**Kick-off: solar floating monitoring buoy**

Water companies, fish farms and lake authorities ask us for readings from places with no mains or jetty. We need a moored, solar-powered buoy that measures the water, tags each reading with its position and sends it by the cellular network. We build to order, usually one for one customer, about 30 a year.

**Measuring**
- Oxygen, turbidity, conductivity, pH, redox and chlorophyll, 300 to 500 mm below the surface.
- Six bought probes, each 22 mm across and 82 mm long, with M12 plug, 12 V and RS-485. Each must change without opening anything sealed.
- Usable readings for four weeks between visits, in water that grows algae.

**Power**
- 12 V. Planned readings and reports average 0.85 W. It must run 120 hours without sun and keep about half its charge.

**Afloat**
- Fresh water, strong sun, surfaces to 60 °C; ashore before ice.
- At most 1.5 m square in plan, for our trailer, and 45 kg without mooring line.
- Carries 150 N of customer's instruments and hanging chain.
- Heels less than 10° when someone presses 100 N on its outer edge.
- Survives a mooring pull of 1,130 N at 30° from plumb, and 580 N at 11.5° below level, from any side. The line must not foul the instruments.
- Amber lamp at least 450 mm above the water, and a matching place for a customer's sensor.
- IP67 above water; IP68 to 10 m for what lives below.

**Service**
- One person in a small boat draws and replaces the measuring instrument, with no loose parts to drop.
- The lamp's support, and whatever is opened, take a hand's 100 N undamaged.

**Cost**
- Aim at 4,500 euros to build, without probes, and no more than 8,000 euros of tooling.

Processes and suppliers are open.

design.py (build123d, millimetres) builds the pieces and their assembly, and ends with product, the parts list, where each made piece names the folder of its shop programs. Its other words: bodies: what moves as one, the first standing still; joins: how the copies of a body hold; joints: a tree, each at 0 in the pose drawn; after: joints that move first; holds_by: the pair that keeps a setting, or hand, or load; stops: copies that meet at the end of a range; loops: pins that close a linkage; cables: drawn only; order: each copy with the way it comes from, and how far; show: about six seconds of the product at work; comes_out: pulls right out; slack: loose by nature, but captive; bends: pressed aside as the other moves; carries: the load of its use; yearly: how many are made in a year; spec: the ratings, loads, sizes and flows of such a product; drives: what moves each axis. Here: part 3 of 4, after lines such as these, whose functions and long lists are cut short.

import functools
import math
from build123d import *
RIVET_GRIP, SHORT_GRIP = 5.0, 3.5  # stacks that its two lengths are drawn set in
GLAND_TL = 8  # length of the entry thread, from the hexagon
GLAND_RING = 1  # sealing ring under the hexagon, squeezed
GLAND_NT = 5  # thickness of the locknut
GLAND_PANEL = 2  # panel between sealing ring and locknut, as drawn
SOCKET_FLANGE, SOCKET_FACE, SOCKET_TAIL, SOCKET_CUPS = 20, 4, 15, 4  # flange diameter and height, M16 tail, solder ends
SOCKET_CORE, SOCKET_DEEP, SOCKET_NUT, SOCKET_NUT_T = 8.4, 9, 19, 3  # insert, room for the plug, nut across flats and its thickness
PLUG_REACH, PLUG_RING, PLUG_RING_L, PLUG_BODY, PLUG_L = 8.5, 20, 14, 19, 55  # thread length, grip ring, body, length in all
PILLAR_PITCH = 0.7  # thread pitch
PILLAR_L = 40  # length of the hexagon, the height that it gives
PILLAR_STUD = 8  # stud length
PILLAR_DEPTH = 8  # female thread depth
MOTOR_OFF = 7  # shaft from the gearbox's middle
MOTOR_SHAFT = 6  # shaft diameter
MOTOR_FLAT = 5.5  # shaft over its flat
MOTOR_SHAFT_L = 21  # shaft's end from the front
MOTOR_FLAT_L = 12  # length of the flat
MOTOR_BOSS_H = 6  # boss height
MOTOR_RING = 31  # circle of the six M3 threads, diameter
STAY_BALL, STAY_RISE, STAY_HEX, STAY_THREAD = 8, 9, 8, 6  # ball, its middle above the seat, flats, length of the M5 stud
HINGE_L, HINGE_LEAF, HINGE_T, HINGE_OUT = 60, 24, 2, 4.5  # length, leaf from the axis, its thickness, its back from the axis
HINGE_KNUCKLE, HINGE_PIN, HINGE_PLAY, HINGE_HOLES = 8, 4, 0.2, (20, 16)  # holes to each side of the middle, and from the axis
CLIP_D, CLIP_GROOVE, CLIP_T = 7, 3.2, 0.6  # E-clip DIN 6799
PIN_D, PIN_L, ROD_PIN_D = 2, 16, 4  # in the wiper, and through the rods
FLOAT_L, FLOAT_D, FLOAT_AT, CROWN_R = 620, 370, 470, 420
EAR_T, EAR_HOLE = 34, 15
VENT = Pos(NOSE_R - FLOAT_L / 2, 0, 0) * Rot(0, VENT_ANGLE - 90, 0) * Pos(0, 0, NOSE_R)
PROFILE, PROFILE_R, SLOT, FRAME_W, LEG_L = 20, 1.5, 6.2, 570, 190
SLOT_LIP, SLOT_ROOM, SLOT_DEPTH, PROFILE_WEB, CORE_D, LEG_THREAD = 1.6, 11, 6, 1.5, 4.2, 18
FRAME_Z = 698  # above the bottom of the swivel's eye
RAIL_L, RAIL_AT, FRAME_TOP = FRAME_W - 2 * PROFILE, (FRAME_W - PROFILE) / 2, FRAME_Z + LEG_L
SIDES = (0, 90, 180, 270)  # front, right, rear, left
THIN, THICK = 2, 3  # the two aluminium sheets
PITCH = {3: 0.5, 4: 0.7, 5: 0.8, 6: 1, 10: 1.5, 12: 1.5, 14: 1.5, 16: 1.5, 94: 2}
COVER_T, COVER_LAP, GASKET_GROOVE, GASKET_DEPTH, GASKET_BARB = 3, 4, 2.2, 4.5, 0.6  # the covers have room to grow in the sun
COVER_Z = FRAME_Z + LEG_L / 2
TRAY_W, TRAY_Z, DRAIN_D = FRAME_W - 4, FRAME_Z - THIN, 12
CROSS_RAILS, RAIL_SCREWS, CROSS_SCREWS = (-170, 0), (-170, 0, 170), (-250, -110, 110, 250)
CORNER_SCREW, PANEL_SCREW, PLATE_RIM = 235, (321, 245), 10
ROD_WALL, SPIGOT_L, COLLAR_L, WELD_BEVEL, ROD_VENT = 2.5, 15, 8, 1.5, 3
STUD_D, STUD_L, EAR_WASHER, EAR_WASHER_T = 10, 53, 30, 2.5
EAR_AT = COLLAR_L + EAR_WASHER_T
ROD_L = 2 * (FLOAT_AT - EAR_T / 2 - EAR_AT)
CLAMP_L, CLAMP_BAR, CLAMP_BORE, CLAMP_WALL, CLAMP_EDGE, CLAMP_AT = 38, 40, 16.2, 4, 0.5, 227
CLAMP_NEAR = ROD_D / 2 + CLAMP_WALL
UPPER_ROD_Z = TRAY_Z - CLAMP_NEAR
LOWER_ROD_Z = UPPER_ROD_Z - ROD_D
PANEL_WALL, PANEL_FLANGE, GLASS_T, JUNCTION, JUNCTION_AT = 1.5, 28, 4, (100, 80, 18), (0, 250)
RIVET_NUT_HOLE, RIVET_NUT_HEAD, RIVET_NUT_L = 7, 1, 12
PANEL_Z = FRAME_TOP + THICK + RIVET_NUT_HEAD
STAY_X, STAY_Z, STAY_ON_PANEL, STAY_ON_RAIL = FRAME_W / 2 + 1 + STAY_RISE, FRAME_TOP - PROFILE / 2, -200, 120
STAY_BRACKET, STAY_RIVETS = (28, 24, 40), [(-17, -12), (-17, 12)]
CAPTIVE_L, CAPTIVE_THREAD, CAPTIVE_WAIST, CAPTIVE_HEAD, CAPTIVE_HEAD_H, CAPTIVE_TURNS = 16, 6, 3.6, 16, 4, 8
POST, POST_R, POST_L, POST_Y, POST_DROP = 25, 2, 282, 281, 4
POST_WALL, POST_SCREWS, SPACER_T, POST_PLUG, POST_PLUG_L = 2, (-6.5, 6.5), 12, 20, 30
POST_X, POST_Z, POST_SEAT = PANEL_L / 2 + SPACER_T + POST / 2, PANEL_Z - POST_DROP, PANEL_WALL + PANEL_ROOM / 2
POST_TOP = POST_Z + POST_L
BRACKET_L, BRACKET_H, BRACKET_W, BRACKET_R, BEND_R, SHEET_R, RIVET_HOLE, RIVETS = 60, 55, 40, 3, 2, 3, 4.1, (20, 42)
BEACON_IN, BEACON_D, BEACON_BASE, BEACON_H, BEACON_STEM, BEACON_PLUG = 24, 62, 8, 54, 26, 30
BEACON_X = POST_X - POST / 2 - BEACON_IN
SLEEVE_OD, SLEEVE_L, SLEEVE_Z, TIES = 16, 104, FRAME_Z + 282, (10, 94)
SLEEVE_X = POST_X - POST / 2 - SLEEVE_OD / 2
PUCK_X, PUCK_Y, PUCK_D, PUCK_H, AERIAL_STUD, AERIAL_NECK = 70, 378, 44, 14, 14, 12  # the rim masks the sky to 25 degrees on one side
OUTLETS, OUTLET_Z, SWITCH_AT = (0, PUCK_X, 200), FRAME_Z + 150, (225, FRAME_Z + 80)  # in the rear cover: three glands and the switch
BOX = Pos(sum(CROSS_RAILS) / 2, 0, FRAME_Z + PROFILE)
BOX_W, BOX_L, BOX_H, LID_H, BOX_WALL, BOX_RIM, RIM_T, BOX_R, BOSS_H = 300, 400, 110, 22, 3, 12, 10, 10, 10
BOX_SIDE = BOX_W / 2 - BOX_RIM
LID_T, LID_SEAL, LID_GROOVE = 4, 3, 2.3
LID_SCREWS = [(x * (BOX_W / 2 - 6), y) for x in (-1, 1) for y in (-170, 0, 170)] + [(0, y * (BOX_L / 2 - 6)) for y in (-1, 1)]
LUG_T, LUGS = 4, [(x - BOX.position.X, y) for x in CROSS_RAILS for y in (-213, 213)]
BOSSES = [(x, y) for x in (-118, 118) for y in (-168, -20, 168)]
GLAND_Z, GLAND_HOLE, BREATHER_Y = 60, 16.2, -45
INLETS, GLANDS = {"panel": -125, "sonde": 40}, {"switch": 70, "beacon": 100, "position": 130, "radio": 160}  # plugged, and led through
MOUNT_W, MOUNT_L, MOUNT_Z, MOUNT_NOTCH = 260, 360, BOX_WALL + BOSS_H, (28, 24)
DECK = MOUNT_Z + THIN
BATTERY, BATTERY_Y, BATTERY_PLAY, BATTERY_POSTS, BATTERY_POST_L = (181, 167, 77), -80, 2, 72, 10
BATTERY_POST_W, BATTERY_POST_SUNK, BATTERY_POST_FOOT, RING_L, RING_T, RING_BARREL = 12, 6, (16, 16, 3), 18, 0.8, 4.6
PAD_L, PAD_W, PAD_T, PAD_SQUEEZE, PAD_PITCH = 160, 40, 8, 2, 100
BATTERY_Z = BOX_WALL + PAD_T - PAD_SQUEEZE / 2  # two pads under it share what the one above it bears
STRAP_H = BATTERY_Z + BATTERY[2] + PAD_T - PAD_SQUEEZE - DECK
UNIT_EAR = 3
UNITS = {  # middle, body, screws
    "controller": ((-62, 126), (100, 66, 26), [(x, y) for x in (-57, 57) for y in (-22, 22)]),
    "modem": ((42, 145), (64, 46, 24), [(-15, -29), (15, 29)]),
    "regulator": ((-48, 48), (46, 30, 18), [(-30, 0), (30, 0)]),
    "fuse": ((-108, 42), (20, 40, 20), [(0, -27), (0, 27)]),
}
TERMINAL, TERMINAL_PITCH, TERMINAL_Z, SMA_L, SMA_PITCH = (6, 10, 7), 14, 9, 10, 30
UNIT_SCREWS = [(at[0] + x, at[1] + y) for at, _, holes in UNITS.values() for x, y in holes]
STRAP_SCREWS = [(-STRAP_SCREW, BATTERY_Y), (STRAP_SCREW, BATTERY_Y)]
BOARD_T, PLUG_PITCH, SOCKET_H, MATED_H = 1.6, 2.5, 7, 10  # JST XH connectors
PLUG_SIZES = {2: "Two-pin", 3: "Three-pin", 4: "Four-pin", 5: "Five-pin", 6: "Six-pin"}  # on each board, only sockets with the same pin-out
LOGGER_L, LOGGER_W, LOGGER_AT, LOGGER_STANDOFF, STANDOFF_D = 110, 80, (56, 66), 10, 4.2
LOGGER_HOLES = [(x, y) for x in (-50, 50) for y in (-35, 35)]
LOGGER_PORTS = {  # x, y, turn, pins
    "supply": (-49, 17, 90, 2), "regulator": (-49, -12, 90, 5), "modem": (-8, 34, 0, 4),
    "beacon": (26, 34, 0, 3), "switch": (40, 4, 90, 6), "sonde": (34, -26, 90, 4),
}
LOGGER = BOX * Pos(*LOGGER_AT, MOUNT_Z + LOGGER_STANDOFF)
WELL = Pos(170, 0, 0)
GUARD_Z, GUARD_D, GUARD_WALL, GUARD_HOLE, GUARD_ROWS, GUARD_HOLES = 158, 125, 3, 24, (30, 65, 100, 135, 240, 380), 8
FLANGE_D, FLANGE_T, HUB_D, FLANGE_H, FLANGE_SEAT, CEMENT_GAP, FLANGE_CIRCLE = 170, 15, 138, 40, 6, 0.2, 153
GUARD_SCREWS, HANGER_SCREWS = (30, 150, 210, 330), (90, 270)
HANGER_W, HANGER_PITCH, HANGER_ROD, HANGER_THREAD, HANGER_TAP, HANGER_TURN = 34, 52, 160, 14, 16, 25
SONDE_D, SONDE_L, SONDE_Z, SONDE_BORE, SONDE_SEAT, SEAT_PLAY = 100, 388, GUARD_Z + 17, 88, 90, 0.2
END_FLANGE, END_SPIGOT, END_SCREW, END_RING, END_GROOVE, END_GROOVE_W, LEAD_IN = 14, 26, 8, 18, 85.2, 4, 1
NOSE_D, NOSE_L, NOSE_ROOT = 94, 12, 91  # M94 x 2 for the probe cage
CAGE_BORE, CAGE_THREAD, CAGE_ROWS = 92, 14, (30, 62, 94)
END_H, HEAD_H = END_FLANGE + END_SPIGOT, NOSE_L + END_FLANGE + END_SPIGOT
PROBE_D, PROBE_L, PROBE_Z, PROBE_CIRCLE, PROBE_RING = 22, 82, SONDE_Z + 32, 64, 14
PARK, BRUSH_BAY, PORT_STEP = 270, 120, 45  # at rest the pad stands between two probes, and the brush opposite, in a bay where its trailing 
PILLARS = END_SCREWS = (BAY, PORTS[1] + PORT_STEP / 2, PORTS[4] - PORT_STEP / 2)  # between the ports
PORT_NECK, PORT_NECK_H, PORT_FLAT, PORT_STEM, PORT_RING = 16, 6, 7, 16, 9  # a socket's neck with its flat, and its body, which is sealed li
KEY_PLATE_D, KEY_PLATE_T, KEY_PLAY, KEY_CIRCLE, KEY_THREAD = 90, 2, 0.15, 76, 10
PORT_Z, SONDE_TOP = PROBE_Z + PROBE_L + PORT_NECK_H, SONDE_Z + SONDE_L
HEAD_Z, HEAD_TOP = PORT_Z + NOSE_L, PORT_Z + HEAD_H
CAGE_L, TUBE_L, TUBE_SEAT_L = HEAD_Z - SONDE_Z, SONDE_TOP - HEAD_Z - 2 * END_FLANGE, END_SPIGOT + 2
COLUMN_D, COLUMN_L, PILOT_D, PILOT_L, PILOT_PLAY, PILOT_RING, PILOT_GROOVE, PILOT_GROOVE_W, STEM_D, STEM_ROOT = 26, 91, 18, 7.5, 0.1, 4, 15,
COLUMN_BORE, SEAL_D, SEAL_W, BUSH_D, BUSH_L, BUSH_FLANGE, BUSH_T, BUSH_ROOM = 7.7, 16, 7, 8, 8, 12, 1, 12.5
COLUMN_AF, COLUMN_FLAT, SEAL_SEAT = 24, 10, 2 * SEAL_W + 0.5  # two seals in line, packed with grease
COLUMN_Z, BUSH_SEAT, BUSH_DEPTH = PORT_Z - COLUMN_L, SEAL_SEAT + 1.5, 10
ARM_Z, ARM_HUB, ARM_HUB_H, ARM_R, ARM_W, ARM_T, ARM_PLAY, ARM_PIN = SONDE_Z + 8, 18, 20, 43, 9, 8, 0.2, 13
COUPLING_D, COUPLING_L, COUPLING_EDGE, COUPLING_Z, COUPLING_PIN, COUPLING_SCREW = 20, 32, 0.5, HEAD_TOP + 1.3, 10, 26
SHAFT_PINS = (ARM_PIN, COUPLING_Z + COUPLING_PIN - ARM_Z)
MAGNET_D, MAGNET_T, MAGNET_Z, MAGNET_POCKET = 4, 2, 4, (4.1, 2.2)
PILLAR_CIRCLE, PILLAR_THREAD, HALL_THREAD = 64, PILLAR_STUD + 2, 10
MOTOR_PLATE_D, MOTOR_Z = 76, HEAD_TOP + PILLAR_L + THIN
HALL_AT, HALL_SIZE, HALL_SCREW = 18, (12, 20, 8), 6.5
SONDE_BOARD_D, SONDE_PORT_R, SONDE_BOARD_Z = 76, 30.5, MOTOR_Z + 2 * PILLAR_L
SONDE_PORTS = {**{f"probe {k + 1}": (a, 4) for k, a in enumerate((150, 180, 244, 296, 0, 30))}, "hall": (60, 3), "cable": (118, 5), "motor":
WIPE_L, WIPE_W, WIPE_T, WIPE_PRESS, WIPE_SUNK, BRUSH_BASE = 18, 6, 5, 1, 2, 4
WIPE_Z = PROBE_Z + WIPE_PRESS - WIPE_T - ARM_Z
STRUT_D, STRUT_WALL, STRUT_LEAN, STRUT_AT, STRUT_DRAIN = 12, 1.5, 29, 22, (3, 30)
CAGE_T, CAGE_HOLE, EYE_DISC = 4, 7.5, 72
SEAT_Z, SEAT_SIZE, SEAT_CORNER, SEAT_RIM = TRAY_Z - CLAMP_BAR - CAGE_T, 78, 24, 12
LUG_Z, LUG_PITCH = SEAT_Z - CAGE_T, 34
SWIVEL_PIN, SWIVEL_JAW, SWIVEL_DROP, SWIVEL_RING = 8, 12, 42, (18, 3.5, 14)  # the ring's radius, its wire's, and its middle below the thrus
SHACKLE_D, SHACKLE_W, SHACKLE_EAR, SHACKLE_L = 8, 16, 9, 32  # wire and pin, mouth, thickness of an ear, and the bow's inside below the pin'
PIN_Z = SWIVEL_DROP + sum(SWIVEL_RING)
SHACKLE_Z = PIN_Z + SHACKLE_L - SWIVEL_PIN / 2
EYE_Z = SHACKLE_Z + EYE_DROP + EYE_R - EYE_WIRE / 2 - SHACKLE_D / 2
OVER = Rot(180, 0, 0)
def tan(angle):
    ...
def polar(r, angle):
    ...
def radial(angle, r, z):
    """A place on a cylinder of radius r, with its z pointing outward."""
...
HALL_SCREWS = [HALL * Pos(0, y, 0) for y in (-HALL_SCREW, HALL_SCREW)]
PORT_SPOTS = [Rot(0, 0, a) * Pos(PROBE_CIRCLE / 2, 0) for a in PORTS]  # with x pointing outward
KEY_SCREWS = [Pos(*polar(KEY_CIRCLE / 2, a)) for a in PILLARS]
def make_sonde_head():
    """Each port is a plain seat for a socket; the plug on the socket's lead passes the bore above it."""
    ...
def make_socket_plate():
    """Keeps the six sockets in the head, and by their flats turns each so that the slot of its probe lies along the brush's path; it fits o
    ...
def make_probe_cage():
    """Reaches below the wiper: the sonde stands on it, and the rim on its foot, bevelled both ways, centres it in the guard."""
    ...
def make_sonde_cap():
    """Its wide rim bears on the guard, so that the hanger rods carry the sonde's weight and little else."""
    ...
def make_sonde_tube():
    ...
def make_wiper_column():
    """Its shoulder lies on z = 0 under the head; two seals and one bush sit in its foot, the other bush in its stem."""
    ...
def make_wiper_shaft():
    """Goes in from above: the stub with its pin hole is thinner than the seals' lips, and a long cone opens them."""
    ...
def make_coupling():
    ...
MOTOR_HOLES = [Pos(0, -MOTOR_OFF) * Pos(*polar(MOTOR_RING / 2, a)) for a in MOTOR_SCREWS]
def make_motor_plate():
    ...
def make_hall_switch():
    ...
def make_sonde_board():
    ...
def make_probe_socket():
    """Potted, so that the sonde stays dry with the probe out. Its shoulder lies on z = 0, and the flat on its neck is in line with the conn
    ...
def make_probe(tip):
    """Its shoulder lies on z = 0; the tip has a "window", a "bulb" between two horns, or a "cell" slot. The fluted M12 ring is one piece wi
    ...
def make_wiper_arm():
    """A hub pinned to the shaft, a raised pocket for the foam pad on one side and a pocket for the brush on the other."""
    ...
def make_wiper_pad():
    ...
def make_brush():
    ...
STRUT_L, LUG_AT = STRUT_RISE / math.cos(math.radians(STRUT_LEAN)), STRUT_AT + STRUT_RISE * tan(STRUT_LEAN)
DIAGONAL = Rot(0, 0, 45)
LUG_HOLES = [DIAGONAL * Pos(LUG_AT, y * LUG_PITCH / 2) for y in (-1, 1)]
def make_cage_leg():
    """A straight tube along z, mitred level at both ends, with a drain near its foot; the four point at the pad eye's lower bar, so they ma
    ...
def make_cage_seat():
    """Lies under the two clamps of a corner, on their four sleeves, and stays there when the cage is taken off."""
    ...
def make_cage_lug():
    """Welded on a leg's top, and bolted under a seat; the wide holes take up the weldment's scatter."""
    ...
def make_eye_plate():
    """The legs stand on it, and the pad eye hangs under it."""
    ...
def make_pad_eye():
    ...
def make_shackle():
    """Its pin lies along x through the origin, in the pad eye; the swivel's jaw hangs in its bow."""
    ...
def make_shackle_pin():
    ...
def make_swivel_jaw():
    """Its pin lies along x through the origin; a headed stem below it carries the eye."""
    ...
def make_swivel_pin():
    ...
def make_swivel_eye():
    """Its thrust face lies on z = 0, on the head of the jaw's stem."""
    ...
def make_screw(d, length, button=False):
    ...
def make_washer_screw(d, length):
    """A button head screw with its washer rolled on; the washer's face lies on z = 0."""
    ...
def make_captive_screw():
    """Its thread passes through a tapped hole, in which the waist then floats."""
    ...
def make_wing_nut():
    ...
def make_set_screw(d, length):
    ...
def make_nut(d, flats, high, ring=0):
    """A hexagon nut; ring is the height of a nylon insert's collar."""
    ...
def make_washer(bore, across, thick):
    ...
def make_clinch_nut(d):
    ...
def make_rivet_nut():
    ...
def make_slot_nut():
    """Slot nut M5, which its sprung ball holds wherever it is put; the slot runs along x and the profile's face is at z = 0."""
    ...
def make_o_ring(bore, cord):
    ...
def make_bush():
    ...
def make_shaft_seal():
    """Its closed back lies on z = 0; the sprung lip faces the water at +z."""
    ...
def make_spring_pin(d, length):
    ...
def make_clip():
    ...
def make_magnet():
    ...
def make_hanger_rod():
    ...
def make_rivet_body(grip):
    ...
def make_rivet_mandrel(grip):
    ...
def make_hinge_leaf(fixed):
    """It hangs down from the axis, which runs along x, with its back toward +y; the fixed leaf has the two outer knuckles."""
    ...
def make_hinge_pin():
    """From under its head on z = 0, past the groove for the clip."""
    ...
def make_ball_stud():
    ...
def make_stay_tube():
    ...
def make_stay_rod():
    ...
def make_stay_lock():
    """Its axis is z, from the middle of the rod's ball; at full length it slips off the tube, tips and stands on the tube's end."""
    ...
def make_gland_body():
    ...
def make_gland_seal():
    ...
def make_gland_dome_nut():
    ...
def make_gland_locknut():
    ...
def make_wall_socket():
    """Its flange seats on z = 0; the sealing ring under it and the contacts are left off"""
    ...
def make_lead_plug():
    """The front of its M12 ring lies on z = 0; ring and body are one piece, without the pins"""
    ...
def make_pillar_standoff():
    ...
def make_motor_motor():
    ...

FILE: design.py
def make_motor_shaft():
    with BuildPart() as shaft:
        with Locations((0, 0, -MOTOR_BOSS_H + 0.1)):
            Cylinder(MOTOR_SHAFT / 2, MOTOR_SHAFT_L + MOTOR_BOSS_H - 0.1, align=(Align.CENTER, Align.CENTER, Align.MIN))
        chamfer(shaft.edges().group_by(Axis.Z)[-1], 0.5)
        with Locations((0, MOTOR_FLAT - MOTOR_SHAFT / 2, MOTOR_SHAFT_L - MOTOR_FLAT_L)):
            Box(MOTOR_SHAFT, MOTOR_SHAFT, MOTOR_FLAT_L, align=(Align.CENTER, Align.MIN, Align.MIN), mode=Mode.SUBTRACT)
    return shaft.part


# ---------------------------------------------------------------- places

RODS = [Rot(0, 0, side) * Pos(0, -RAIL_AT, UPPER_ROD_Z if side % 180 else LOWER_ROD_Z) for side in SIDES]
ROD_ENDS = [rod * Rot(0, way * 90, 0) * Pos(0, 0, ROD_L / 2) for rod in RODS for way in (-1, 1)]
CLAMPS = [rod * Pos(x, 0, 0) * Rot(0, 0 if side % 180 else 180, 0) for rod, side in zip(RODS, SIDES) for x in (-CLAMP_AT, CLAMP_AT)]
ROD_PINS = [at * radial(270, CLAMP_NEAR - CLAMP_BAR / 2, 0) for at in CLAMPS]
FLOATS = [Rot(0, 0, side) * Pos(0, -FLOAT_AT, LOWER_ROD_Z if side % 180 else UPPER_ROD_Z) * Rot(0, 0, 180 * (side == 180)) for side in SIDES]
ALONG_X = Rot(0, 90, 0)
CORNER_PLATES = [Pos(x * RAIL_AT, -RAIL_AT, FRAME_TOP + THICK / 2) * Rot(180, 180 * (x < 0), 0) * Pos(0, 0, -THICK / 2) for x in (-1, 1)]
HINGE_PLATES = [Pos(x * RAIL_AT, RAIL_AT, FRAME_TOP) * Rot(0, 0, 90) for x in (-1, 1)]
CORNER_SCREWS = on_sides((-CORNER_SCREW, -RAIL_AT), (CORNER_SCREW, -RAIL_AT))
ANTENNA_SCREWS = [Pos(x, RAIL_AT) for x in (0, PUCK_X)]
PANEL = Pos(0, 0, PANEL_Z)
POSTS = [Pos(x * POST_X, POST_Y, POST_Z) * Rot(0, 0, 180 * (x < 0)) for x in (-1, 1)]
POST_RIVETS = [at * radial(180, POST / 2 + THICK, POST_L - z) for at in POSTS for z in RIVETS]
HINGES = [PANEL * seat for seat in HINGE_SEATS]
HINGE_PINS = [at * radial(180 * (x < 0), HINGE_L / 2, 0) for at, x in zip(HINGES, (-1, 1))]
FIXED_RIVETS, MOVING_RIVETS = ([hinge * at * radial(turn, HINGE_T - HINGE_OUT, 0) for hinge in HINGES for at in LEAF_HOLES] for turn in (270, 90))
SHORT_RIVETS = MOVING_RIVETS + [PANEL * seat * Pos(*at, -THIN) * OVER for seat in STAY_SEATS for at in STAY_RIVETS]
TUBE_STUDS = [Plane((x * (STAY_X + STAY_RISE), STAY_ON_PANEL, STAY_Z), (0, 1, 0), (-x, 0, 0)).location for x in STAY_SIDES.values()]
ROD_STUDS = [Plane((x * (STAY_X - STAY_RISE), STAY_ON_RAIL, STAY_Z), (0, -1, 0), (x, 0, 0)).location for x in STAY_SIDES.values()]
BEACON = Pos(BEACON_X, POST_Y, POST_TOP)
AERIALS = [Pos(x, RAIL_AT + y, FRAME_TOP + THICK) for x, y in AERIAL_SPOTS]
REAR_COVER = Pos(0, RAIL_AT + COVER_T / 2, COVER_Z) * Rot(90, 0, 0)
SWITCH = Pos(SWITCH_AT[0], RAIL_AT + COVER_T / 2, SWITCH_AT[1]) * Rot(-90, 0, 0)
COVER_GLANDS = [Pos(x, RAIL_AT + COVER_T / 2, OUTLET_Z) * Rot(-90, 0, 0) for x in OUTLETS]
PANEL_INLET, SONDE_INLET, BREATHER = (BOX * in_box_wall(y) for y in (*INLETS.values(), BREATHER_Y))
WALL_GLANDS = [BOX * in_box_wall(y) for y in GLANDS.values()] + COVER_GLANDS + [WELL * Pos(0, 0, FRAME_Z + THICK)]  # each of these walls is 3 thick
GLAND_SEATS = WALL_GLANDS + [WELL * Pos(0, 0, SONDE_TOP)]
PLUGGED, NUT_SEAT = Pos(0, 0, SOCKET_FACE - PLUG_REACH), Pos(0, 0, GLAND_PANEL - THICK)
POLES = [BOX * Pos(0, BATTERY_Y, BATTERY_Z) * at for at in BATTERY_FACES]
CAP = WELL * Pos(0, 0, SONDE_TOP) * Rot(0, 180, 0)
PROBE_SOCKETS = [WELL * Pos(0, 0, PORT_Z) * at for at in PORT_SPOTS]
PROBES = [at * Pos(0, 0, -PORT_NECK_H) for at in PROBE_SOCKETS]
WIPER = WELL * Rot(0, 0, PARK)
SHAFT_DOWN = Pos(0, 0, MOTOR_Z) * Rot(0, 180, 0)
MOTOR = WELL * SHAFT_DOWN
HANGER_STUDS = [WELL * Pos(*polar(FLANGE_CIRCLE / 2, a)) for a in HANGER_SCREWS]
CAGE_CORNERS = [Rot(0, 0, side) * DIAGONAL for side in SIDES]
CAGE_BOLTS = [Rot(0, 0, side) * at for side in SIDES for at in LUG_HOLES]
HANGER_RODS = [WELL * Pos(0, y * HANGER_PITCH / 2) for y in (-1, 1)]
SOCKETS = {name: (LOGGER * Pos(x, y, BOARD_T) * Rot(0, 0, turn), pins) for name, (x, y, turn, pins) in LOGGER_PORTS.items()}
SOCKETS |= {name: (WELL * Rot(0, 0, a) * Pos(SONDE_PORT_R, 0, SONDE_BOARD_Z + BOARD_T) * Rot(0, 0, 90), pins) for name, (a, pins) in SONDE_PORTS.items()}


def lift(z):
    return Pos(0, 0, z)


def unit_place(name):
    return BOX * Pos(*UNITS[name][0], DECK)


def ports_with(pins):
    """The places of the sockets of one size, by name."""
    return {name: at for name, (at, count) in SOCKETS.items() if count == pins}


def each(part, places):
    return [place * part for place in places]


if __name__ == "__main__":
    rail, slot_nut = make_rail(), make_slot_nut()
    assembly = Compound(children=[
        lift(TRAY_Z) * make_tray(),  # Tray-1
        *each(make_clinch_nut(6), [lift(FRAME_Z) * at for at in CLAMP_BOLTS]),  # Clamp nut
        *each(rail, [at * ALONG_X for z in (FRAME_Z + PROFILE / 2, FRAME_TOP - PROFILE / 2) for at in on_sides((0, -RAIL_AT, z))]),  # Rail
        *each(rail, [Pos(x, 0, FRAME_Z + PROFILE / 2) * Rot(90, 0, 0) for x in CROSS_RAILS]),  # Rail
        *each(make_leg(), [lift(FRAME_Z) * at for at in LEGS]),  # Leg
        *each(slot_nut, [lift(FRAME_Z) * at * OVER for at in TRAY_SCREWS]),  # Slot nut
        *each(slot_nut, [lift(FRAME_TOP) * at for at in CORNER_SCREWS + ANTENNA_SCREWS]),  # Slot nut
        *each(slot_nut, [BOX * Pos(*at) * Rot(0, 0, 90) for at in LUGS]),  # Slot nut
        *each(slot_nut, [at * lift(-1) for at in ROD_STUDS]),  # Slot nut
        *each(make_washer_screw(5, 8), [lift(TRAY_Z) * at * OVER for at in TRAY_SCREWS]),  # Tray screw
        *each(make_screw(5, 16, True), [lift(TRAY_Z) * at * OVER for at in LEGS] + [lift(FRAME_TOP + THICK) * at for at in LEGS]),  # Leg screw
        *each(make_rail_gasket(), [at * Rot(0, way * 90, 0) for way in (-1, 1) for at in on_sides((0, -RAIL_AT, COVER_Z + way * (LEG_L / 2 - PROFILE)))]),  # Rail gasket
        *each(make_leg_gasket(), [at * Rot(0, 0, turn) * Pos(PROFILE / 2, 0, COVER_Z) for at in LEGS for turn in (0, 90)]),  # Leg gasket
        *each(make_cover(), [Rot(0, 0, side) * Pos(0, COVER_T / 2 - RAIL_AT, COVER_Z) * Rot(90, 0, 0) for side in (0, 90, 270)]),  # Cover
        REAR_COVER * make_rear_cover(),  # Rear cover-1
        SWITCH * make_main_switch(),  # Main switch-1
        SWITCH * make_switch_boot(),  # Switch boot-1
        *each(make_corner_plate(), CORNER_PLATES),  # Corner plate
        *each(make_hinge_plate(), HINGE_PLATES),  # Hinge plate
        Pos(0, RAIL_AT, FRAME_TOP) * make_antenna_plate(),  # Antenna plate-1
        *each(make_screw(5, 8, True), [lift(FRAME_TOP + THICK) * at for at in CORNER_SCREWS + ANTENNA_SCREWS]),  # Plate screw
        AERIALS[0] * make_antenna(),  # Antenna-1
        AERIALS[1] * make_position_antenna(),  # Position antenna-1
        *each(make_nut(12, 18, 6), [at * lift(-THICK) * OVER for at in AERIALS]),  # Antenna nut
        *each(make_rod_clamp(), CLAMPS),  # Rod clamp
        *each(make_spring_pin(ROD_PIN_D, CLAMP_BAR), ROD_PINS),  # Rod pin
        *each(make_clamp_sleeve(), [lift(TRAY_Z - CLAMP_BAR) * at for at in CLAMP_BOLTS]),  # Clamp sleeve
        *each(make_washer(6.4, 12, 1.6), [lift(SEAT_Z) * at * OVER for at in CLAMP_BOLTS]),  # Clamp washer

        *each(make_screw(6, 55), [lift(SEAT_Z - 1.6) * at * OVER for at in CLAMP_BOLTS]),  # Clamp screw
        *each(make_cross_rod(), RODS),  # Cross rod
        *each(make_rod_end(), ROD_ENDS),  # Rod end
        *each(make_washer(10.5, EAR_WASHER, EAR_WASHER_T), [at * lift(z) for z in (COLLAR_L, EAR_AT + EAR_T) for at in ROD_ENDS]),  # Ear washer
        *each(make_ear_sleeve(), [at * lift(EAR_AT) for at in ROD_ENDS]),  # Ear sleeve
        *each(make_nut(10, 16, 8.4, 3), [at * lift(EAR_AT + EAR_T + EAR_WASHER_T) for at in ROD_ENDS]),  # Float nut
        *each(make_float(), FLOATS),  # Float
        *each(make_vent_plug(), [at * VENT for at in FLOATS]),  # Vent plug
        PANEL * make_panel_frame(),  # Panel frame-1
        PANEL * make_panel_bed(),  # Panel bed-1
        PANEL * make_panel_laminate(),  # Panel laminate-1
        PANEL * make_panel_cells(),  # Panel cells-1
        PANEL * make_panel_ribbons(),  # Panel ribbons-1
        PANEL * make_junction_box(),  # Junction box-1
        *each(make_rivet_nut(), [PANEL * at for at in PANEL_NUTS]),  # Rivet nut
        *each(make_captive_screw(), [PANEL * at * lift(RIVET_NUT_HEAD + THICK) for at in PANEL_NUTS]),  # Panel screw
        *each(make_hinge_leaf(True), HINGES),  # Fixed leaf
        *each(make_hinge_leaf(False), [at * Rot(0, 0, 180) for at in HINGES]),  # Moving leaf
        *each(make_hinge_pin(), HINGE_PINS),  # Hinge pin
        *each(make_clip(), [at * lift(-HINGE_L - HINGE_PLAY - CLIP_T) for at in HINGE_PINS]),  # Hinge clip
        *each(make_stay_bracket(), [PANEL * seat for seat in STAY_SEATS]),  # Stay bracket
        *each(make_clinch_nut(5), [at * lift(-THIN) * OVER for at in TUBE_STUDS]),  # Stay nut
        *each(make_washer(5.3, 10, 1), [at * lift(-1) for at in ROD_STUDS]),  # Stay washer
        *each(make_ball_stud(), TUBE_STUDS + ROD_STUDS),  # Ball stud
        *each(make_stay_tube(), TUBE_STUDS),  # Gas spring tube
        *each(make_stay_rod(), ROD_STUDS),  # Gas spring rod
        ROD_STUDS[0] * radial(0, 0, STAY_RISE) * make_stay_lock(),  # Stay lock-1
        *each(make_post(), POSTS),  # Post
        *each(make_post_spacer(), [PANEL * seat * Pos(x, 0) for seat in POST_SEATS for x in (-PANEL_WALL - SPACER_T / 2, SPACER_T / 2)]),  # Post spacer
        *each(make_post_plug(), [PANEL * seat * Pos(SPACER_T + POST_WALL + POST_PLUG / 2, 0) for seat in POST_SEATS]),  # Post plug
        *each(make_screw(6, 40), [PANEL * seat * radial(180, PANEL_WALL + SPACER_T, z) for seat in POST_SEATS for z in POST_SCREWS]),  # Post screw
        POSTS[0] * Pos(-POST / 2, 0, POST_L) * make_top_plate(),  # Top plate-1
        POSTS[1] * Pos(-POST / 2, 0, POST_L) * make_beacon_plate(),  # Beacon plate-1
        *each(make_rivet_body(RIVET_GRIP), POST_RIVETS + FIXED_RIVETS),  # Blind rivet
        *each(make_rivet_mandrel(RIVET_GRIP), POST_RIVETS + FIXED_RIVETS),  # Rivet mandrel
        *each(make_rivet_body(SHORT_GRIP), SHORT_RIVETS),  # Short rivet
        *each(make_rivet_mandrel(SHORT_GRIP), SHORT_RIVETS),  # Short mandrel
        BEACON * make_beacon_stem(),  # Beacon stem-1
        BEACON * make_beacon_base(),  # Beacon base-1
        BEACON * make_beacon_lens(),  # Beacon lens-1
        BEACON * make_beacon_lamp(),  # Beacon LED lamp-1
        BEACON * lift(-BEACON_STEM) * make_beacon_plug(),  # Beacon plug-1
        Pos(SLEEVE_X, POST_Y, SLEEVE_Z) * make_cable_sleeve(),  # Cable sleeve-1
        *each(make_cable_tie(), [Pos(POST_X, POST_Y, SLEEVE_Z + z) for z in TIES]),  # Cable tie
        BOX * make_box(),  # Box-1
        BOX * lift(BOX_H - LID_GROOVE) * make_lid_seal(),  # Lid seal-1
        BOX * lift(BOX_H) * make_box_lid(),  # Box lid-1
        *each(make_screw(4, 12), [BOX * Pos(*at, BOX_H + LID_T) for at in LID_SCREWS]),  # Lid screw
        *each(make_washer(5.3, 10, 1), [BOX * Pos(*at, LUG_T) for at in LUGS]),  # Lug washer
        *each(make_screw(5, 10), [BOX * Pos(*at, LUG_T + 1) for at in LUGS]),  # Lug screw
        *each(make_gland_body(), GLAND_SEATS),  # Cable gland
        *each(make_gland_seal(), GLAND_SEATS),  # Gland seal
        *each(make_gland_dome_nut(), GLAND_SEATS),  # Gland dome
        *each(make_gland_locknut(), [at * NUT_SEAT for at in WALL_GLANDS]),  # Gland nut
        BREATHER * make_breather(),  # Breather-1
        *each(make_gland_locknut(), [at * NUT_SEAT for at in (BREATHER, BEACON)]),  # Locknut
        PANEL_INLET * make_wall_socket(),  # Power socket-1
        PANEL_INLET * PLUGGED * make_lead_plug(),  # Power plug-1
        SONDE_INLET * make_wall_socket(),  # Signal socket-1
        SONDE_INLET * PLUGGED * make_lead_plug(),  # Signal plug-1
        *each(make_nut(16, SOCKET_NUT, SOCKET_NUT_T), [at * lift(-THICK) * OVER for at in (PANEL_INLET, SONDE_INLET)]),  # Socket nut
        BOX * lift(MOUNT_Z) * make_mounting_plate(),  # Mounting plate-1
        *each(make_clinch_nut(4), [BOX * Pos(*at, MOUNT_Z) * OVER for at in UNIT_SCREWS + STRAP_SCREWS]),  # Unit nut
        *each(make_washer(3, STANDOFF_D, LOGGER_STANDOFF), [LOGGER * Pos(*at, -LOGGER_STANDOFF) for at in LOGGER_HOLES]),  # Logger standoff
        *each(make_screw(4, 8, True), [BOX * Pos(*at, DECK + UNIT_EAR) for at in UNIT_SCREWS] + [BOX * Pos(*at, DECK + THIN) for at in STRAP_SCREWS] + [BOX * Pos(*at, DECK) for at in BOSSES]),  # Unit screw
        unit_place("controller") * make_charge_controller(),  # Charge controller-1
        *each(make_controller_terminal(), [unit_place("controller") * Pos(x, 1 - UNITS["controller"][1][1] / 2, TERMINAL_Z) for x in TERMINALS.values()]),  # Controller terminal
        unit_place("modem") * make_modem(),  # Modem-1
        unit_place("regulator") * make_regulator(),  # Regulator-1
        unit_place("fuse") * make_fuse_holder(),  # Fuse holder-1
        unit_place("fuse") * lift(10) * make_fuse(),  # Fuse-1
        LOGGER * make_logger_board(),  # Logger board-1
        *each(make_screw(3, 6), [LOGGER * Pos(*at, BOARD_T) for at in LOGGER_HOLES]),  # Logger screw
        *each(make_socket(2), ports_with(2).values()),  # Two-pin socket
        *each(make_plug(2), ports_with(2).values()),  # Two-pin plug
        *each(make_socket(3), ports_with(3).values()),  # Three-pin socket
        *each(make_plug(3), ports_with(3).values()),  # Three-pin plug
        *each(make_socket(4), ports_with(4).values()),  # Four-pin socket
        *each(make_plug(4), ports_with(4).values()),  # Four-pin plug
        *each(make_socket(5), ports_with(5).values()),  # Five-pin socket
        *each(make_plug(5), ports_with(5).values()),  # Five-pin plug
        *each(make_socket(6), ports_with(6).values()),  # Six-pin socket
        *each(make_plug(6), ports_with(6).values()),  # Six-pin plug
        *each(make_battery_pad(), [BOX * Pos(0, BATTERY_Y + y, z) for y, z in ((-PAD_PITCH / 2, BOX_WALL), (PAD_PITCH / 2, BOX_WALL), (0, DECK + STRAP_H - PAD_T))]),  # Battery pad
        BOX * Pos(0, BATTERY_Y, BATTERY_Z) * make_battery(),  # Battery-1
        *each(make_battery_post(), POLES),  # Battery post
        *each(make_ring_lug(), POLES),  # Ring lug
        *each(make_screw(5, 8), [at * lift(RING_T) for at in POLES]),  # Pole screw
        BOX * Pos(0, BATTERY_Y, DECK) * make_battery_strap(),  # Battery strap-1
        WELL * lift(GUARD_Z) * make_guard(),  # Guard-1
        WELL * lift(TRAY_Z) * OVER * make_guard_flange(),  # Guard flange-1
        WELL * lift(FRAME_Z) * make_hanger(),  # Hanger-1
        *each(make_screw(5, 16), [WELL * Pos(*polar(FLANGE_CIRCLE / 2, a), FRAME_Z) for a in GUARD_SCREWS]),  # Well screw
        *each(make_screw(5, 30, True), [at * lift(TRAY_Z - FLANGE_T) * OVER for at in HANGER_STUDS]),  # Hanger stud
        *each(make_wing_nut(), [at * lift(FRAME_Z + THICK) for at in HANGER_STUDS]),  # Wing nut
        *each(make_hanger_rod(), [at * lift(SONDE_TOP - HANGER_THREAD + HANGER_ROD) for at in HANGER_RODS]),  # Hanger rod
        *each(make_nut(6, 10, 5.2), [at * z for z in (lift(SONDE_TOP), lift(FRAME_Z) * OVER) for at in HANGER_RODS]),  # Hanger nut
        *each(make_nut(6, 10, 5.2, 1.8), [at * lift(FRAME_Z + THICK) for at in HANGER_RODS]),  # Hanger lock nut
        WELL * lift(HEAD_Z) * make_sonde_head(),  # Sonde head-1
        WELL * lift(HEAD_Z + END_FLANGE) * make_sonde_tube(),  # Sonde tube-1
        CAP * make_sonde_cap(),  # Sonde cap-1
        *each(make_o_ring(85, 3), [at * lift(END_FLANGE + END_RING) for at in (WELL * lift(HEAD_Z), CAP)]),  # Tube O-ring
        *each(make_screw(4, 16, True), [WELL * radial(a, SONDE_D / 2, z) for z in (HEAD_Z + END_FLANGE + END_SCREW, SONDE_TOP - END_FLANGE - END_SCREW) for a in END_SCREWS]),  # Tube screw
        WELL * lift(SONDE_Z) * make_probe_cage(),  # Probe cage-1
        *each(make_probe_socket(), PROBE_SOCKETS),  # Probe socket
        WELL * lift(PORT_Z - KEY_PLATE_T) * make_socket_plate(),  # Socket plate-1
        *each(make_screw(4, 10, True), [WELL * lift(PORT_Z - KEY_PLATE_T) * at * OVER for at in KEY_SCREWS]),  # Socket screw
        PROBES[0] * make_probe("bulb"),  # pH probe-1
        PROBES[1] * make_probe("window"),  # Turbidity probe-1
        PROBES[2] * make_probe("window"),  # Oxygen probe-1
        PROBES[3] * make_probe("cell"),  # Conductivity probe-1
        PROBES[4] * make_probe("window"),  # Chlorophyll probe-1
        PROBES[5] * make_probe("bulb"),  # Redox probe-1
        *each(make_o_ring(15, 2), [at * lift(PORT_RING) for at in PROBE_SOCKETS]),  # Port O-ring
        WELL * lift(PORT_Z + PILOT_RING) * make_o_ring(15, 2),  # Column O-ring-1
        WELL * lift(PORT_Z) * make_wiper_column(),  # Wiper column-1
        *each(make_bush(), [WELL * lift(COLUMN_Z + BUSH_SEAT) * OVER, WELL * lift(HEAD_TOP)]),  # Wiper bush
        *each(make_shaft_seal(), [WELL * lift(COLUMN_Z + SEAL_SEAT - z) * OVER for z in (0, SEAL_W)]),  # Shaft seal
        *each(make_pillar_standoff(), [WELL * Pos(*polar(PILLAR_CIRCLE / 2, a), z) for z in (HEAD_TOP, MOTOR_Z, MOTOR_Z + PILLAR_L) for a in PILLARS]),  # Pillar
        MOTOR * make_motor_plate(),  # Motor plate-1
        MOTOR * make_motor_motor(),  # Wiper motor-1
        *each(make_washer(3.2, 7, 0.5), [MOTOR * lift(THIN) * at for at in MOTOR_HOLES]),  # Motor washer
        *each(make_screw(3, 5), [MOTOR * lift(THIN + 0.5) * at for at in MOTOR_HOLES]),  # Motor screw
        WELL * lift(HEAD_TOP) * HALL * make_hall_switch(),  # Hall switch-1
        *each(make_screw(3, 16), [WELL * lift(HEAD_TOP + HALL_SIZE[2]) * at for at in HALL_SCREWS]),  # Hall screw
        WELL * lift(SONDE_BOARD_Z) * make_sonde_board(),  # Sonde board-1
        *each(make_screw(4, 8), [WELL * Pos(*polar(PILLAR_CIRCLE / 2, a), SONDE_BOARD_Z + BOARD_T) for a in PILLARS]),  # Board screw
        WIPER * SHAFT_DOWN * make_motor_shaft(),  # Wiper motor shaft-1
        WIPER * lift(COUPLING_Z) * make_coupling(),  # Coupling-1
        WIPER * radial(0, COUPLING_D / 2 - MAGNET_POCKET[1], COUPLING_Z + MAGNET_Z) * make_magnet(),  # Parking magnet-1
        WIPER * radial(90, MOTOR_FLAT - MOTOR_SHAFT / 2 + 6, COUPLING_Z + COUPLING_SCREW) * make_set_screw(4, 6),  # Set screw-1
        WIPER * lift(ARM_Z) * make_wiper_shaft(),  # Wiper shaft-1
        *each(make_spring_pin(PIN_D, PIN_L), [WIPER * radial(90, 0, ARM_Z + z) for z in SHAFT_PINS]),  # Spring pin
        WIPER * lift(ARM_Z) * make_wiper_arm(),  # Wiper arm-1
        WIPER * Pos(PROBE_CIRCLE / 2, 0, ARM_Z + WIPE_Z) * make_wiper_pad(),  # Wiper pad-1
        WIPER * Pos(-PROBE_CIRCLE / 2, 0, ARM_Z + ARM_T - BRUSH_BASE) * make_brush(),  # Brush-1
        *each(make_cage_seat(), on_sides((0, 0, SEAT_Z))),  # Cage seat
        *each(make_cage_leg(), [at * Pos(STRUT_AT, 0, EYE_Z + CAGE_T) * Rot(0, STRUT_LEAN, 0) for at in CAGE_CORNERS]),  # Cage leg
        *each(make_cage_lug(), [at * Pos(LUG_AT, 0, LUG_Z) for at in CAGE_CORNERS]),  # Cage lug
        *each(make_washer(6.4, 12, 1.6), [lift(LUG_Z) * at * OVER for at in CAGE_BOLTS]),  # Cage washer
        *each(make_screw(6, 20), [lift(LUG_Z - 1.6) * at * OVER for at in CAGE_BOLTS]),  # Cage screw
        *each(make_nut(6, 10, 5.2, 1.8), [lift(SEAT_Z + CAGE_T) * at for at in CAGE_BOLTS]),  # Cage nut
        lift(EYE_Z) * make_eye_plate(),  # Eye plate-1
        lift(EYE_Z) * make_pad_eye(),  # Pad eye-1
        lift(SHACKLE_Z) * make_shackle(),  # Shackle-1
        lift(SHACKLE_Z) * ALONG_X * make_shackle_pin(),  # Shackle pin-1
        lift(PIN_Z) * Rot(0, 0, 90) * make_swivel_jaw(),  # Swivel jaw-1
        lift(PIN_Z) * Rot(0, 0, 90) * ALONG_X * make_swivel_pin(),  # Swivel pin-1
        lift(PIN_Z - SWIVEL_DROP) * make_swivel_eye(),  # Swivel eye-1
    ])


# ---------------------------------------------------------------- product


def copies(piece, first, last=None):
    """Piece-1 to Piece-first, or Piece-first to Piece-last."""
    return [f"{piece}-{k}" for k in (range(first, last + 1) if last else range(1, first + 1))]


def made(folder, material, finish, **more):
    return {"folder": folder, "material": material, "finish": finish, **more}


def bought(name, material, finish, grams, *threads, **more):
    return {"bought": name, "material": material, "finish": finish, "grams": grams, **({"threads": list(threads)} if threads else {}), **more}


def stainless(name):
    return {"bought": name, "material": "stainless steel 316", "finish": "stainless steel"}


def thread(male, d, start, end, at=(0, 0), pitch=None):
    return {"male": male, "d": d, "pitch": pitch or PITCH[d], "from": [*at, start], "to": [*at, end]}


def probe(name):
    return bought(f"{name} probe 22 mm, 12 V 10 mA, RS-485, IP68, with keyed M12 plug", "acetal (POM)", "black plastic", 55, thread(True, 12, 0, PLUG_REACH, pitch=1))


YELLOW, SHEET, STEEL, ALLOY = "#f0b400 plastic", "aluminium 5052-H32", "stainless steel 316", "aluminium 6063-T6"
SOLAR = "framed solar panel 18 V 60 W, 670 x 660 x 35, for 12 V"
FLASHER = "marine LED beacon 12 V 1 W, amber, IP67, M16 stem"
ENCLOSURE = "polycarbonate enclosure 400 x 300 x 132, IP67, with lid and seal"
GEAR_MOTOR = "gear motor 37 mm, 12 V, 10 rpm, 1 N m"
SWIVEL = "jaw and eye swivel 8 mm with its screw pin, stainless, 400 kg"
SHACKLE = "D shackle 8 mm with its screw pin, 16 x 32 inside, stainless"
TOGGLE = "toggle switch M12, on-off, 10 A, potted, with sealing boot, IP67"
GLAND = "cable gland M16 x 1.5, cable 4.5 to 10 mm, nylon, IP68"
RIVET = "stainless blind rivet 4 x 10, dome, grip 4.5 to 6.5"
SHORT_RIVET = "stainless blind rivet 4 x 8, dome, grip 2.5 to 4.5"
TAKE_APART = "take-apart hinge 60 x 48 x 2, stainless, with pin and clip"
GAS_SPRING = "gas spring 6/15, stroke 250, length 565, 50 N, ball sockets, M5 studs, stainless"
BLOCK = "lithium iron phosphate battery 12.8 V 18 Ah, 181 x 77 x 167, with protection board (BMS) and thermistor"
CHARGER = "solar charge controller 12 V 10 A, lithium iron phosphate profile, load cut-off at 11.5 V"
BLADE = "blade fuse 10 A 32 V in its holder"
CODINGS = (("Power", "T", "63 V, 12 A"), ("Signal", "A", "250 V, 4 A"))  # the panel's plug does not enter the sonde's socket

pieces = {
    "Float": made("float", "HDPE", YELLOW),
    "Vent plug": made("vent_plug", "HDPE", YELLOW),
    "Cross rod": made("cross_rod", STEEL, "stainless steel"),
    "Rod end": made("rod_end", STEEL, "stainless steel"),
    "Ear sleeve": made("ear_sleeve", STEEL, "stainless steel"),
    "Clamp sleeve": made("clamp_sleeve", STEEL, "stainless steel"),
    "Rod clamp": made("rod_clamp", "acetal (POM)", "black plastic"),
    "Tray": made("tray", SHEET, "aluminium"),
    "Rail": made("rail", ALLOY, "aluminium"),
    "Leg": made("leg", ALLOY, "aluminium"),
    "Cover": made("cover", "acrylic", "#0b0b0c plastic"),
    "Rear cover": made("rear_cover", "acrylic", "#0b0b0c plastic"),
    "Rail gasket": made("rail_gasket", "rubber EPDM", "black rubber"),
    "Leg gasket": made("leg_gasket", "rubber EPDM", "black rubber"),
    "Corner plate": made("corner_plate", SHEET, "aluminium"),
    "Hinge plate": made("hinge_plate", SHEET, "aluminium"),
    "Stay bracket": made("stay_bracket", SHEET, "aluminium"),
    "Antenna plate": made("antenna_plate", SHEET, "aluminium"),
    "Post": made("post", ALLOY, "aluminium"),
    "Post spacer": made("post_spacer", ALLOY, "aluminium"),
    "Post plug": made("post_plug", ALLOY, "aluminium"),
    "Top plate": made("top_plate", SHEET, "aluminium"),
    "Beacon plate": made("beacon_plate", SHEET, "aluminium"),
    "Mounting plate": made("mounting_plate", SHEET, "aluminium"),
    "Battery strap": made("battery_strap", SHEET, "aluminium"),
    "Battery pad": made("battery_pad", "foam", "black rubber"),
    "Logger board": made("logger_board", "FR4", "green plastic"),
    "Guard": made("guard", "PVC", "#55595c plastic"),
    "Guard flange": made("guard_flange", "PVC", "#55595c plastic"),
    "Hanger": made("hanger", SHEET, "aluminium"),
    "Sonde head": made("sonde_head", "acetal (POM)", "black plastic", threads=[thread(False, STEM_D, PILOT_L + 1 - NOSE_L, END_H), thread(True, NOSE_D, -NOSE_L, -END_GROOVE_W)]),
    "Probe cage": made("probe_cage", "acetal (POM)", "black plastic", threads=[thread(False, NOSE_D, CAGE_L, CAGE_L - CAGE_THREAD)]),
    "Socket plate": made("socket_plate", STEEL, "stainless steel"),
    "Sonde tube": made("sonde_tube", "acetal (POM)", "black plastic"),
    "Sonde cap": made("sonde_cap", "acetal (POM)", "black plastic"),
    "Wiper column": made("wiper_column", "acetal (POM)", "black plastic", threads=[thread(True, STEM_D, PILOT_L + PILOT_GROOVE_W, HEAD_H)]),
    "Wiper shaft": made("wiper_shaft", STEEL, "stainless steel"),
    "Coupling": made("coupling", "aluminium 6061-T6", "aluminium"),
    "Motor plate": made("motor_plate", SHEET, "aluminium"),
    "Sonde board": made("sonde_board", "FR4", "green plastic"),
    "Wiper arm": made("wiper_arm", "PA12", "white plastic"),
    "Wiper pad": made("wiper_pad", "foam", "orange plastic"),
    "Cage leg": made("cage_leg", STEEL, "stainless steel"),
    "Cage seat": made("cage_seat", STEEL, "stainless steel"),
    "Cage lug": made("cage_lug", STEEL, "stainless steel"),
    "Eye plate": made("eye_plate", STEEL, "stainless steel"),
    "Panel frame": bought(SOLAR, "aluminium", "aluminium", 780),  # the buoy's maker drills its sixteen holes
    "Panel bed": bought(SOLAR, "silicone", "white plastic", 40),
    "Panel laminate": bought(SOLAR, "glass", "white", 3410),
    "Panel cells": bought(SOLAR, "silicon", "#46587f plastic", 180),
    "Panel ribbons": bought(SOLAR, "copper", "#d5dae0 plastic", 20),
    "Junction box": bought(SOLAR, "ABS", "black plastic", 90),
    "Panel screw": bought("captive thumb screw M5 x 16, thread 6 long, knurled head 16 x 4 with hexagon socket, stainless", STEEL, "stainless steel", 7, thread(True, 5, CAPTIVE_THREAD - CAPTIVE_L, -CAPTIVE_L)),
    "Fixed leaf": bought(TAKE_APART, STEEL, "stainless steel", 28),
    "Moving leaf": bought(TAKE_APART, STEEL, "stainless steel", 28),
    "Hinge pin": bought(TAKE_APART, STEEL, "stainless steel", 7),
    "Ball stud": bought(GAS_SPRING, STEEL, "stainless steel", 5, thread(True, 5, 0, -STAY_THREAD)),
    "Gas spring tube": bought(GAS_SPRING, STEEL, "stainless steel", 140),
    "Gas spring rod": bought(GAS_SPRING, STEEL, "stainless steel", 72),
    "Stay lock": bought("locking shroud 18 x 16 for gas spring 6/15, stroke 250, catches at full length, fitted by the spring's maker", "aluminium", "aluminium", 40),
    "Beacon base": bought(FLASHER, "PC", "#e3c95a plastic", 28),
    "Beacon stem": bought(FLASHER, "aluminium", "aluminium", 17, thread(True, 16, 0, -11), thread(True, 12, -BEACON_STEM, -BEACON_STEM - 8, pitch=1)),
    "Beacon lens": bought(FLASHER, "PC", "#efe3a0 clear", 45),
    "Beacon LED lamp": bought(FLASHER, "FR4", "#f2d23c plastic", 15),
    "Beacon plug": bought("lead with a short moulded M12 A socket, keyed, IP67, 4 A", "PA6", "#2a7fa8 plastic", 12, thread(False, 12, 0, -9, pitch=1)),
    "Cable sleeve": bought("cable conduit 16 x 13, UV-proof polyamide", "PA6", "black plastic", 8),
    "Cable tie": bought("cable tie 3.6 x 200, nylon, 180 N", "PA6", "#c4c6c8 plastic", 1, flexible=True),
    "Antenna": bought("cellular rod antenna 270 mm, 3 dBi, IP67, M12 stud", "PA6-GF30", "#6f777a plastic", 70, thread(True, 12, 0, -AERIAL_STUD)),
    "Position antenna": bought("GNSS puck antenna 44 mm, IP67, M12 stud", "ASA", "black plastic", 45, thread(True, 12, 0, -AERIAL_STUD)),
    "Main switch": bought(TOGGLE, "PA6", "black plastic", 25, thread(True, 12, -COVER_T, 10 - COVER_T, pitch=0.75)),
    "Switch boot": bought(TOGGLE, "silicone", "black rubber", 5, thread(False, 12, 0, 8, pitch=0.75)),
    # The box has brass inserts for its threads, and the buoy's maker drills its seven wall holes
    "Box": bought(ENCLOSURE, "PC", "light grey plastic", 1020, *[thread(False, 4, MOUNT_Z, BOX_WALL + 0.5, at) for at in BOSSES], *[thread(False, 4, BOX_H, BOX_H - RIM_T, at) for at in LID_SCREWS]),
    "Box lid": bought(ENCLOSURE, "PC", "light grey plastic", 530),
    "Lid seal": bought(ENCLOSURE, "silicone", "black rubber", 11),
    "Cable gland": bought(GLAND, "PA6", "dark grey plastic", 3.3, thread(True, 16, GLAND_RING, GLAND_RING - GLAND_TL)),
    "Gland seal": bought(GLAND, "rubber", "black rubber", 1),
    "Gland dome": bought(GLAND, "PA6", "dark grey plastic", 2.1),

    "Breather": bought("membrane vent plug M16 x 1.5, IP68", "PA6", "dark grey plastic", 4, thread(True, 16, 0, -8)),
    "Gland nut": bought(GLAND, "PA6", "dark grey plastic", 1.3, thread(False, 16, -GLAND_PANEL, -GLAND_PANEL - GLAND_NT)),
    "Locknut": bought("locknut M16 x 1.5, nylon", "PA6", "dark grey plastic", 1.3, thread(False, 16, -GLAND_PANEL, -GLAND_PANEL - GLAND_NT)),
    **{f"{name} socket": bought(f"circular connector M12 {code}, 4 pins, panel, front mount, {rating}, IP67", "brass", "nickel", 21, thread(True, 16, 0, -SOCKET_TAIL),
                                thread(False, 12, SOCKET_FACE, SOCKET_FACE - SOCKET_DEEP, pitch=1)) for name, code, rating in CODINGS},
    **{f"{name} plug": bought(f"circular cable plug M12 {code}, 4 pins, straight, {rating}, IP67", "PA6", "black plastic", 23, thread(True, 12, 0, PLUG_REACH, pitch=1)) for name, code, rating in CODINGS},
    "Socket nut": bought("flat locknut M16 x 1.5, 19 across flats, nickel-plated", "brass", "nickel", 2.8, thread(False, 16, 0, SOCKET_NUT_T)),
    "Battery": bought(BLOCK, "ABS", "dark grey plastic", 2200),
    "Battery post": bought(BLOCK, "brass", "brass", 17, thread(False, 5, 0, -BATTERY_POST_L)),
    "Ring lug": bought("crimp ring lug M5 for 2.5 mm2, tinned", "copper", "tin", 1.5),
    "Charge controller": bought(CHARGER, "ABS", "#1f5fa8 plastic", 130),
    "Controller terminal": bought(CHARGER, "brass", "brass", 3.5),
    "Modem": bought("cellular modem with GNSS receiver, 12 V 2 W, RS-485", "aluminium", "dark grey paint", 110),
    "Regulator": bought("buck-boost regulator 8 to 36 V in, 12 V 3 A out", "aluminium", "aluminium", 50),
    "Fuse holder": bought(BLADE, "PA6", "black plastic", 20),
    "Fuse": bought(BLADE, "PC", "red plastic", 2),
    **{f"{size} {half}": bought(f"JST XH connector, {pins} pins, keyed, 3 A", "PA6", "white plastic", (pins + 1) / 10) for pins, size in PLUG_SIZES.items() for half in ("socket", "plug")},
    "Probe socket": bought("potted push-in bulkhead socket M12, 4 pins, keyed, body 18 with O-ring groove and locating flat, IP68 unmated, with lead, stainless", STEEL, "stainless steel", 24,
                           thread(False, 12, -PORT_NECK_H, SOCKET_DEEP - PORT_NECK_H, pitch=1)),
    "Oxygen probe": probe("optical dissolved oxygen"),
    "pH probe": probe("pH"),
    "Turbidity probe": probe("turbidity"),
    "Conductivity probe": probe("conductivity and temperature"),
    "Chlorophyll probe": probe("chlorophyll"),
    "Redox probe": probe("redox"),
    "Wiper motor": bought(GEAR_MOTOR, "steel", "zinc steel", 163, *[thread(False, 3, 0, -3, (x, y - MOTOR_OFF)) for x, y in (polar(MOTOR_RING / 2, a) for a in range(30, 360, 60))]),
    "Wiper motor shaft": bought(GEAR_MOTOR, "steel", "steel", 7),
    "Hall switch": bought("Hall switch, flange mount, 5 V, open collector, with lead", "PA6", "black plastic", 4),
    "Spring pin": bought("slotted spring pin ISO 8752 2 x 16, stainless", STEEL, "stainless steel", 0.24, flexible=True),
    "Rod pin": bought("slotted spring pin ISO 8752 4 x 40, stainless", STEEL, "stainless steel", 2.4, flexible=True),
    "Parking magnet": {"bought": "MAGNET 4x2"},
    "Wiper bush": bought("flanged plain bush 6 x 8 x 8, flange 12, plastic", "PA6", "#d9cfa8 plastic", 0.35),
    "Shaft seal": bought("rotary shaft seal 6 x 16 x 7, pressure type for 3 bar, nbr, stainless spring", "rubber NBR", "black rubber", 2.7),
    "Brush": bought("sonde wiper brush 18 x 6, tufts of 0.15 mm nylon bristles, 25 long", "PA6", "dark grey plastic", 1, flexible=True),
    "Tube O-ring": {"bought": "ORING 85x3", "material": "rubber NBR"},
    "Port O-ring": {"bought": "ORING 15x2", "material": "rubber NBR"},
    "Column O-ring": {"bought": "ORING 15x2", "material": "rubber NBR"},
    "Pillar": bought("male-female hexagon standoff M4 x 40 + 8, 7 across flats, brass", "brass", "brass", 14.4, thread(True, 4, -1.5 * PILLAR_PITCH, -PILLAR_STUD), thread(False, 4, PILLAR_L, PILLAR_L - PILLAR_DEPTH)),
    "Pad eye": bought("weld-on pad eye 60 x 32, 10 mm loop, stainless", STEEL, "stainless steel", 92),
    "Shackle": bought(SHACKLE, STEEL, "stainless steel", 49),
    "Shackle pin": bought(SHACKLE, STEEL, "stainless steel", 19, thread(True, SHACKLE_D, -SHACKLE_W / 2, -SHACKLE_W / 2 - SHACKLE_EAR, pitch=1.25)),  # moused with wire like the swivel's
    "Swivel jaw": bought(SWIVEL, STEEL, "stainless steel", 85),
    "Swivel pin": bought(SWIVEL, STEEL, "stainless steel", 14, thread(True, 8, -SWIVEL_JAW / 2, -SWIVEL_JAW / 2 - 5, pitch=1.25)),  # its head seats on the jaw and is moused with wire
    "Swivel eye": bought(SWIVEL, STEEL, "stainless steel", 45),
    "Slot nut": bought("T-slot nut with sprung ball for profile 20, slot 6, M5, stainless", STEEL, "stainless steel", 2.8, thread(False, 5, 0.8 - SLOT_LIP, -3.6 - SLOT_LIP)),
    "Tray screw": bought("button head screw M5 x 8 with captive washer, stainless", STEEL, "stainless steel", 2.6, thread(True, 5, 0, -7)),
    "Ear washer": bought("large washer ISO7093 M10, 30 x 2.5, stainless", STEEL, "stainless steel", 12.3),
    "Rivet nut": bought("blind rivet nut M5, flat head, sheet 0.5-3, stainless", STEEL, "stainless steel", 2, thread(False, 5, -6.5, -RIVET_NUT_L)),
    "Blind rivet": bought(RIVET, STEEL, "stainless steel", 1, set=True),
    "Rivet mandrel": bought(RIVET, STEEL, "stainless steel", 0.4, set=True),
    "Short rivet": bought(SHORT_RIVET, STEEL, "stainless steel", 0.9, set=True),
    "Short mandrel": bought(SHORT_RIVET, STEEL, "stainless steel", 0.4, set=True),
    # Waves shake every screw: those without a lock nut carry a nylon locking patch to DIN 267-28
    **{name: stainless(size) for name, size in {
        "Clamp nut": "CLINCH M6", "Stay nut": "CLINCH M5", "Unit nut": "CLINCH M4", "Logger standoff": "STANDOFF M3x10", "Leg screw": "ISO7380 M5x16",
        "Plate screw": "ISO7380 M5x8", "Antenna nut": "ISO4035 M12x1.5", "Clamp washer": "ISO7089 M6", "Clamp screw": "ISO4762 M6x55", "Float nut": "ISO7040 M10",
        "Hinge clip": "DIN6799 3.2", "Stay washer": "ISO7089 M5", "Post screw": "ISO4762 M6x40", "Lid screw": "ISO4762 M4x12", "Lug washer": "ISO7089 M5", "Lug screw": "ISO4762 M5x10",
        "Unit screw": "ISO7380 M4x8", "Logger screw": "ISO4762 M3x6", "Well screw": "ISO4762 M5x16", "Hanger stud": "ISO7380 M5x30", "Wing nut": "DIN315 M5",
        "Hanger rod": "ROD M6x160", "Hanger nut": "ISO4032 M6", "Hanger lock nut": "ISO7040 M6", "Tube screw": "ISO7380 M4x16", "Motor washer": "ISO7089 M3", "Motor screw": "ISO4762 M3x5",
        "Hall screw": "ISO4762 M3x16", "Pole screw": "ISO4762 M5x8", "Board screw": "ISO4762 M4x8", "Set screw": "ISO4026 M4x6", "Socket screw": "ISO7380 M4x10",
        "Cage washer": "ISO7089 M6", "Cage screw": "ISO4762 M6x20", "Cage nut": "ISO7040 M6"}.items()},
}
pieces["Swivel jaw"]["threads"] = [{"male": False, "d": SWIVEL_PIN, "pitch": 1.25, "from": [-SWIVEL_JAW / 2, 0, 0], "to": [-SWIVEL_JAW / 2 - 5, 0, 0]}]
pieces["Shackle"]["threads"] = [{"male": False, "d": SHACKLE_D, "pitch": 1.25, "from": [-SHACKLE_W / 2, 0, 0], "to": [-SHACKLE_W / 2 - SHACKLE_EAR, 0, 0]}]


def cable(d, colour, *corners, on_panel=0):
    """A cable along straight runs, bent at each corner to 3.2 diameters; so many of its first corners go up with the panel."""
    points, through = [Vector(p) for p in corners], []
    ways = [(b - a).normalized() for a, b in zip(points, points[1:])]
    spots = [(0, points[0], ways[0])]
    for k, (corner, before, after) in enumerate(zip(points[1:], ways, ways[1:]), 1):
        back = 3.2 * d * tan(before.get_angle(after) / 2)
        spots += [(k, corner - before * back, before), (k, corner + after * back, after)]
    for k, spot, way in spots + [(len(ways), points[-1], ways[-1])]:
        through.append(["panel" if k < on_panel else "frame", [round(v, 2) for v in spot], [round(v, 3) for v in way]])
    return {"d": d, "finish": f"{colour} rubber", "through": through}


def in_box(*spots):
    return [(BOX * Pos(*spot)).position for spot in spots]


def in_sonde(*spots):
    """Places given by radius, angle and height."""
    return [(WELL * Pos(*polar(r, a), z)).position for r, a, z in spots]


def into_plug(name, height, pin=0):
    """The last two corners of a lead that comes down into a plug."""
    top = (SOCKETS[name][0] * Pos(pin * PLUG_PITCH / 2, 0, MATED_H)).position
    return [Vector(top.X, top.Y, height), top]


def terminal(name, height, out=19):
    """The last three corners of a wire that drops in front of the charge controller and enters a terminal."""
    (x, y), (_, w, _), _ = UNITS["controller"]
    x, mouth = x + TERMINALS[name], y - w / 2 + 1
    return in_box((x, mouth - out, height), (x, mouth - out, DECK + TERMINAL_Z), (x, mouth, DECK + TERMINAL_Z))


def from_lug(pole):
    return [(pole * Pos(-k * RING_L, 0, RING_BARREL / 2)).position for k in (1, 2)]


def unit_top(name, x=0, y=0, height=None):
    (at_x, at_y), size, _ = UNITS[name]
    return in_box((at_x + x, at_y + y, height or DECK + size[2]))[0]


def plug_end(inlet, beyond=0):
    return (inlet * PLUGGED * lift(PLUG_L + beyond)).position


def socket_end(inlet, up=0):
    return (inlet * lift(-SOCKET_TAIL - SOCKET_CUPS)).position + (0, 0, up)


def coax(name, aerial, y, lane):
    """From an antenna's stud through the rear cover and its gland to the modem."""
    (modem_x, _), (l, _, h), _ = UNITS["modem"]
    at, sma, sma_z = GLANDS[name], modem_x + l / 2 + SMA_L, DECK + h / 2 + 4
    x, back, top = aerial.position
    return cable(5, "black", (x, back, top - AERIAL_STUD), (x, back, OUTLET_Z), (x, y, OUTLET_Z), (lane, y, OUTLET_Z), (lane, 200, ENTRY_Z), (lane, at, ENTRY_Z),
                 *in_box((BOX_SIDE - 16, at, GLAND_Z), (sma + 9, at, sma_z), (sma, at, sma_z)))


BOX_Z = BOX.position.Z
ENTRY_Z, POLE_Z = BOX_Z + GLAND_Z, BATTERY_Z + BATTERY[2] / 2
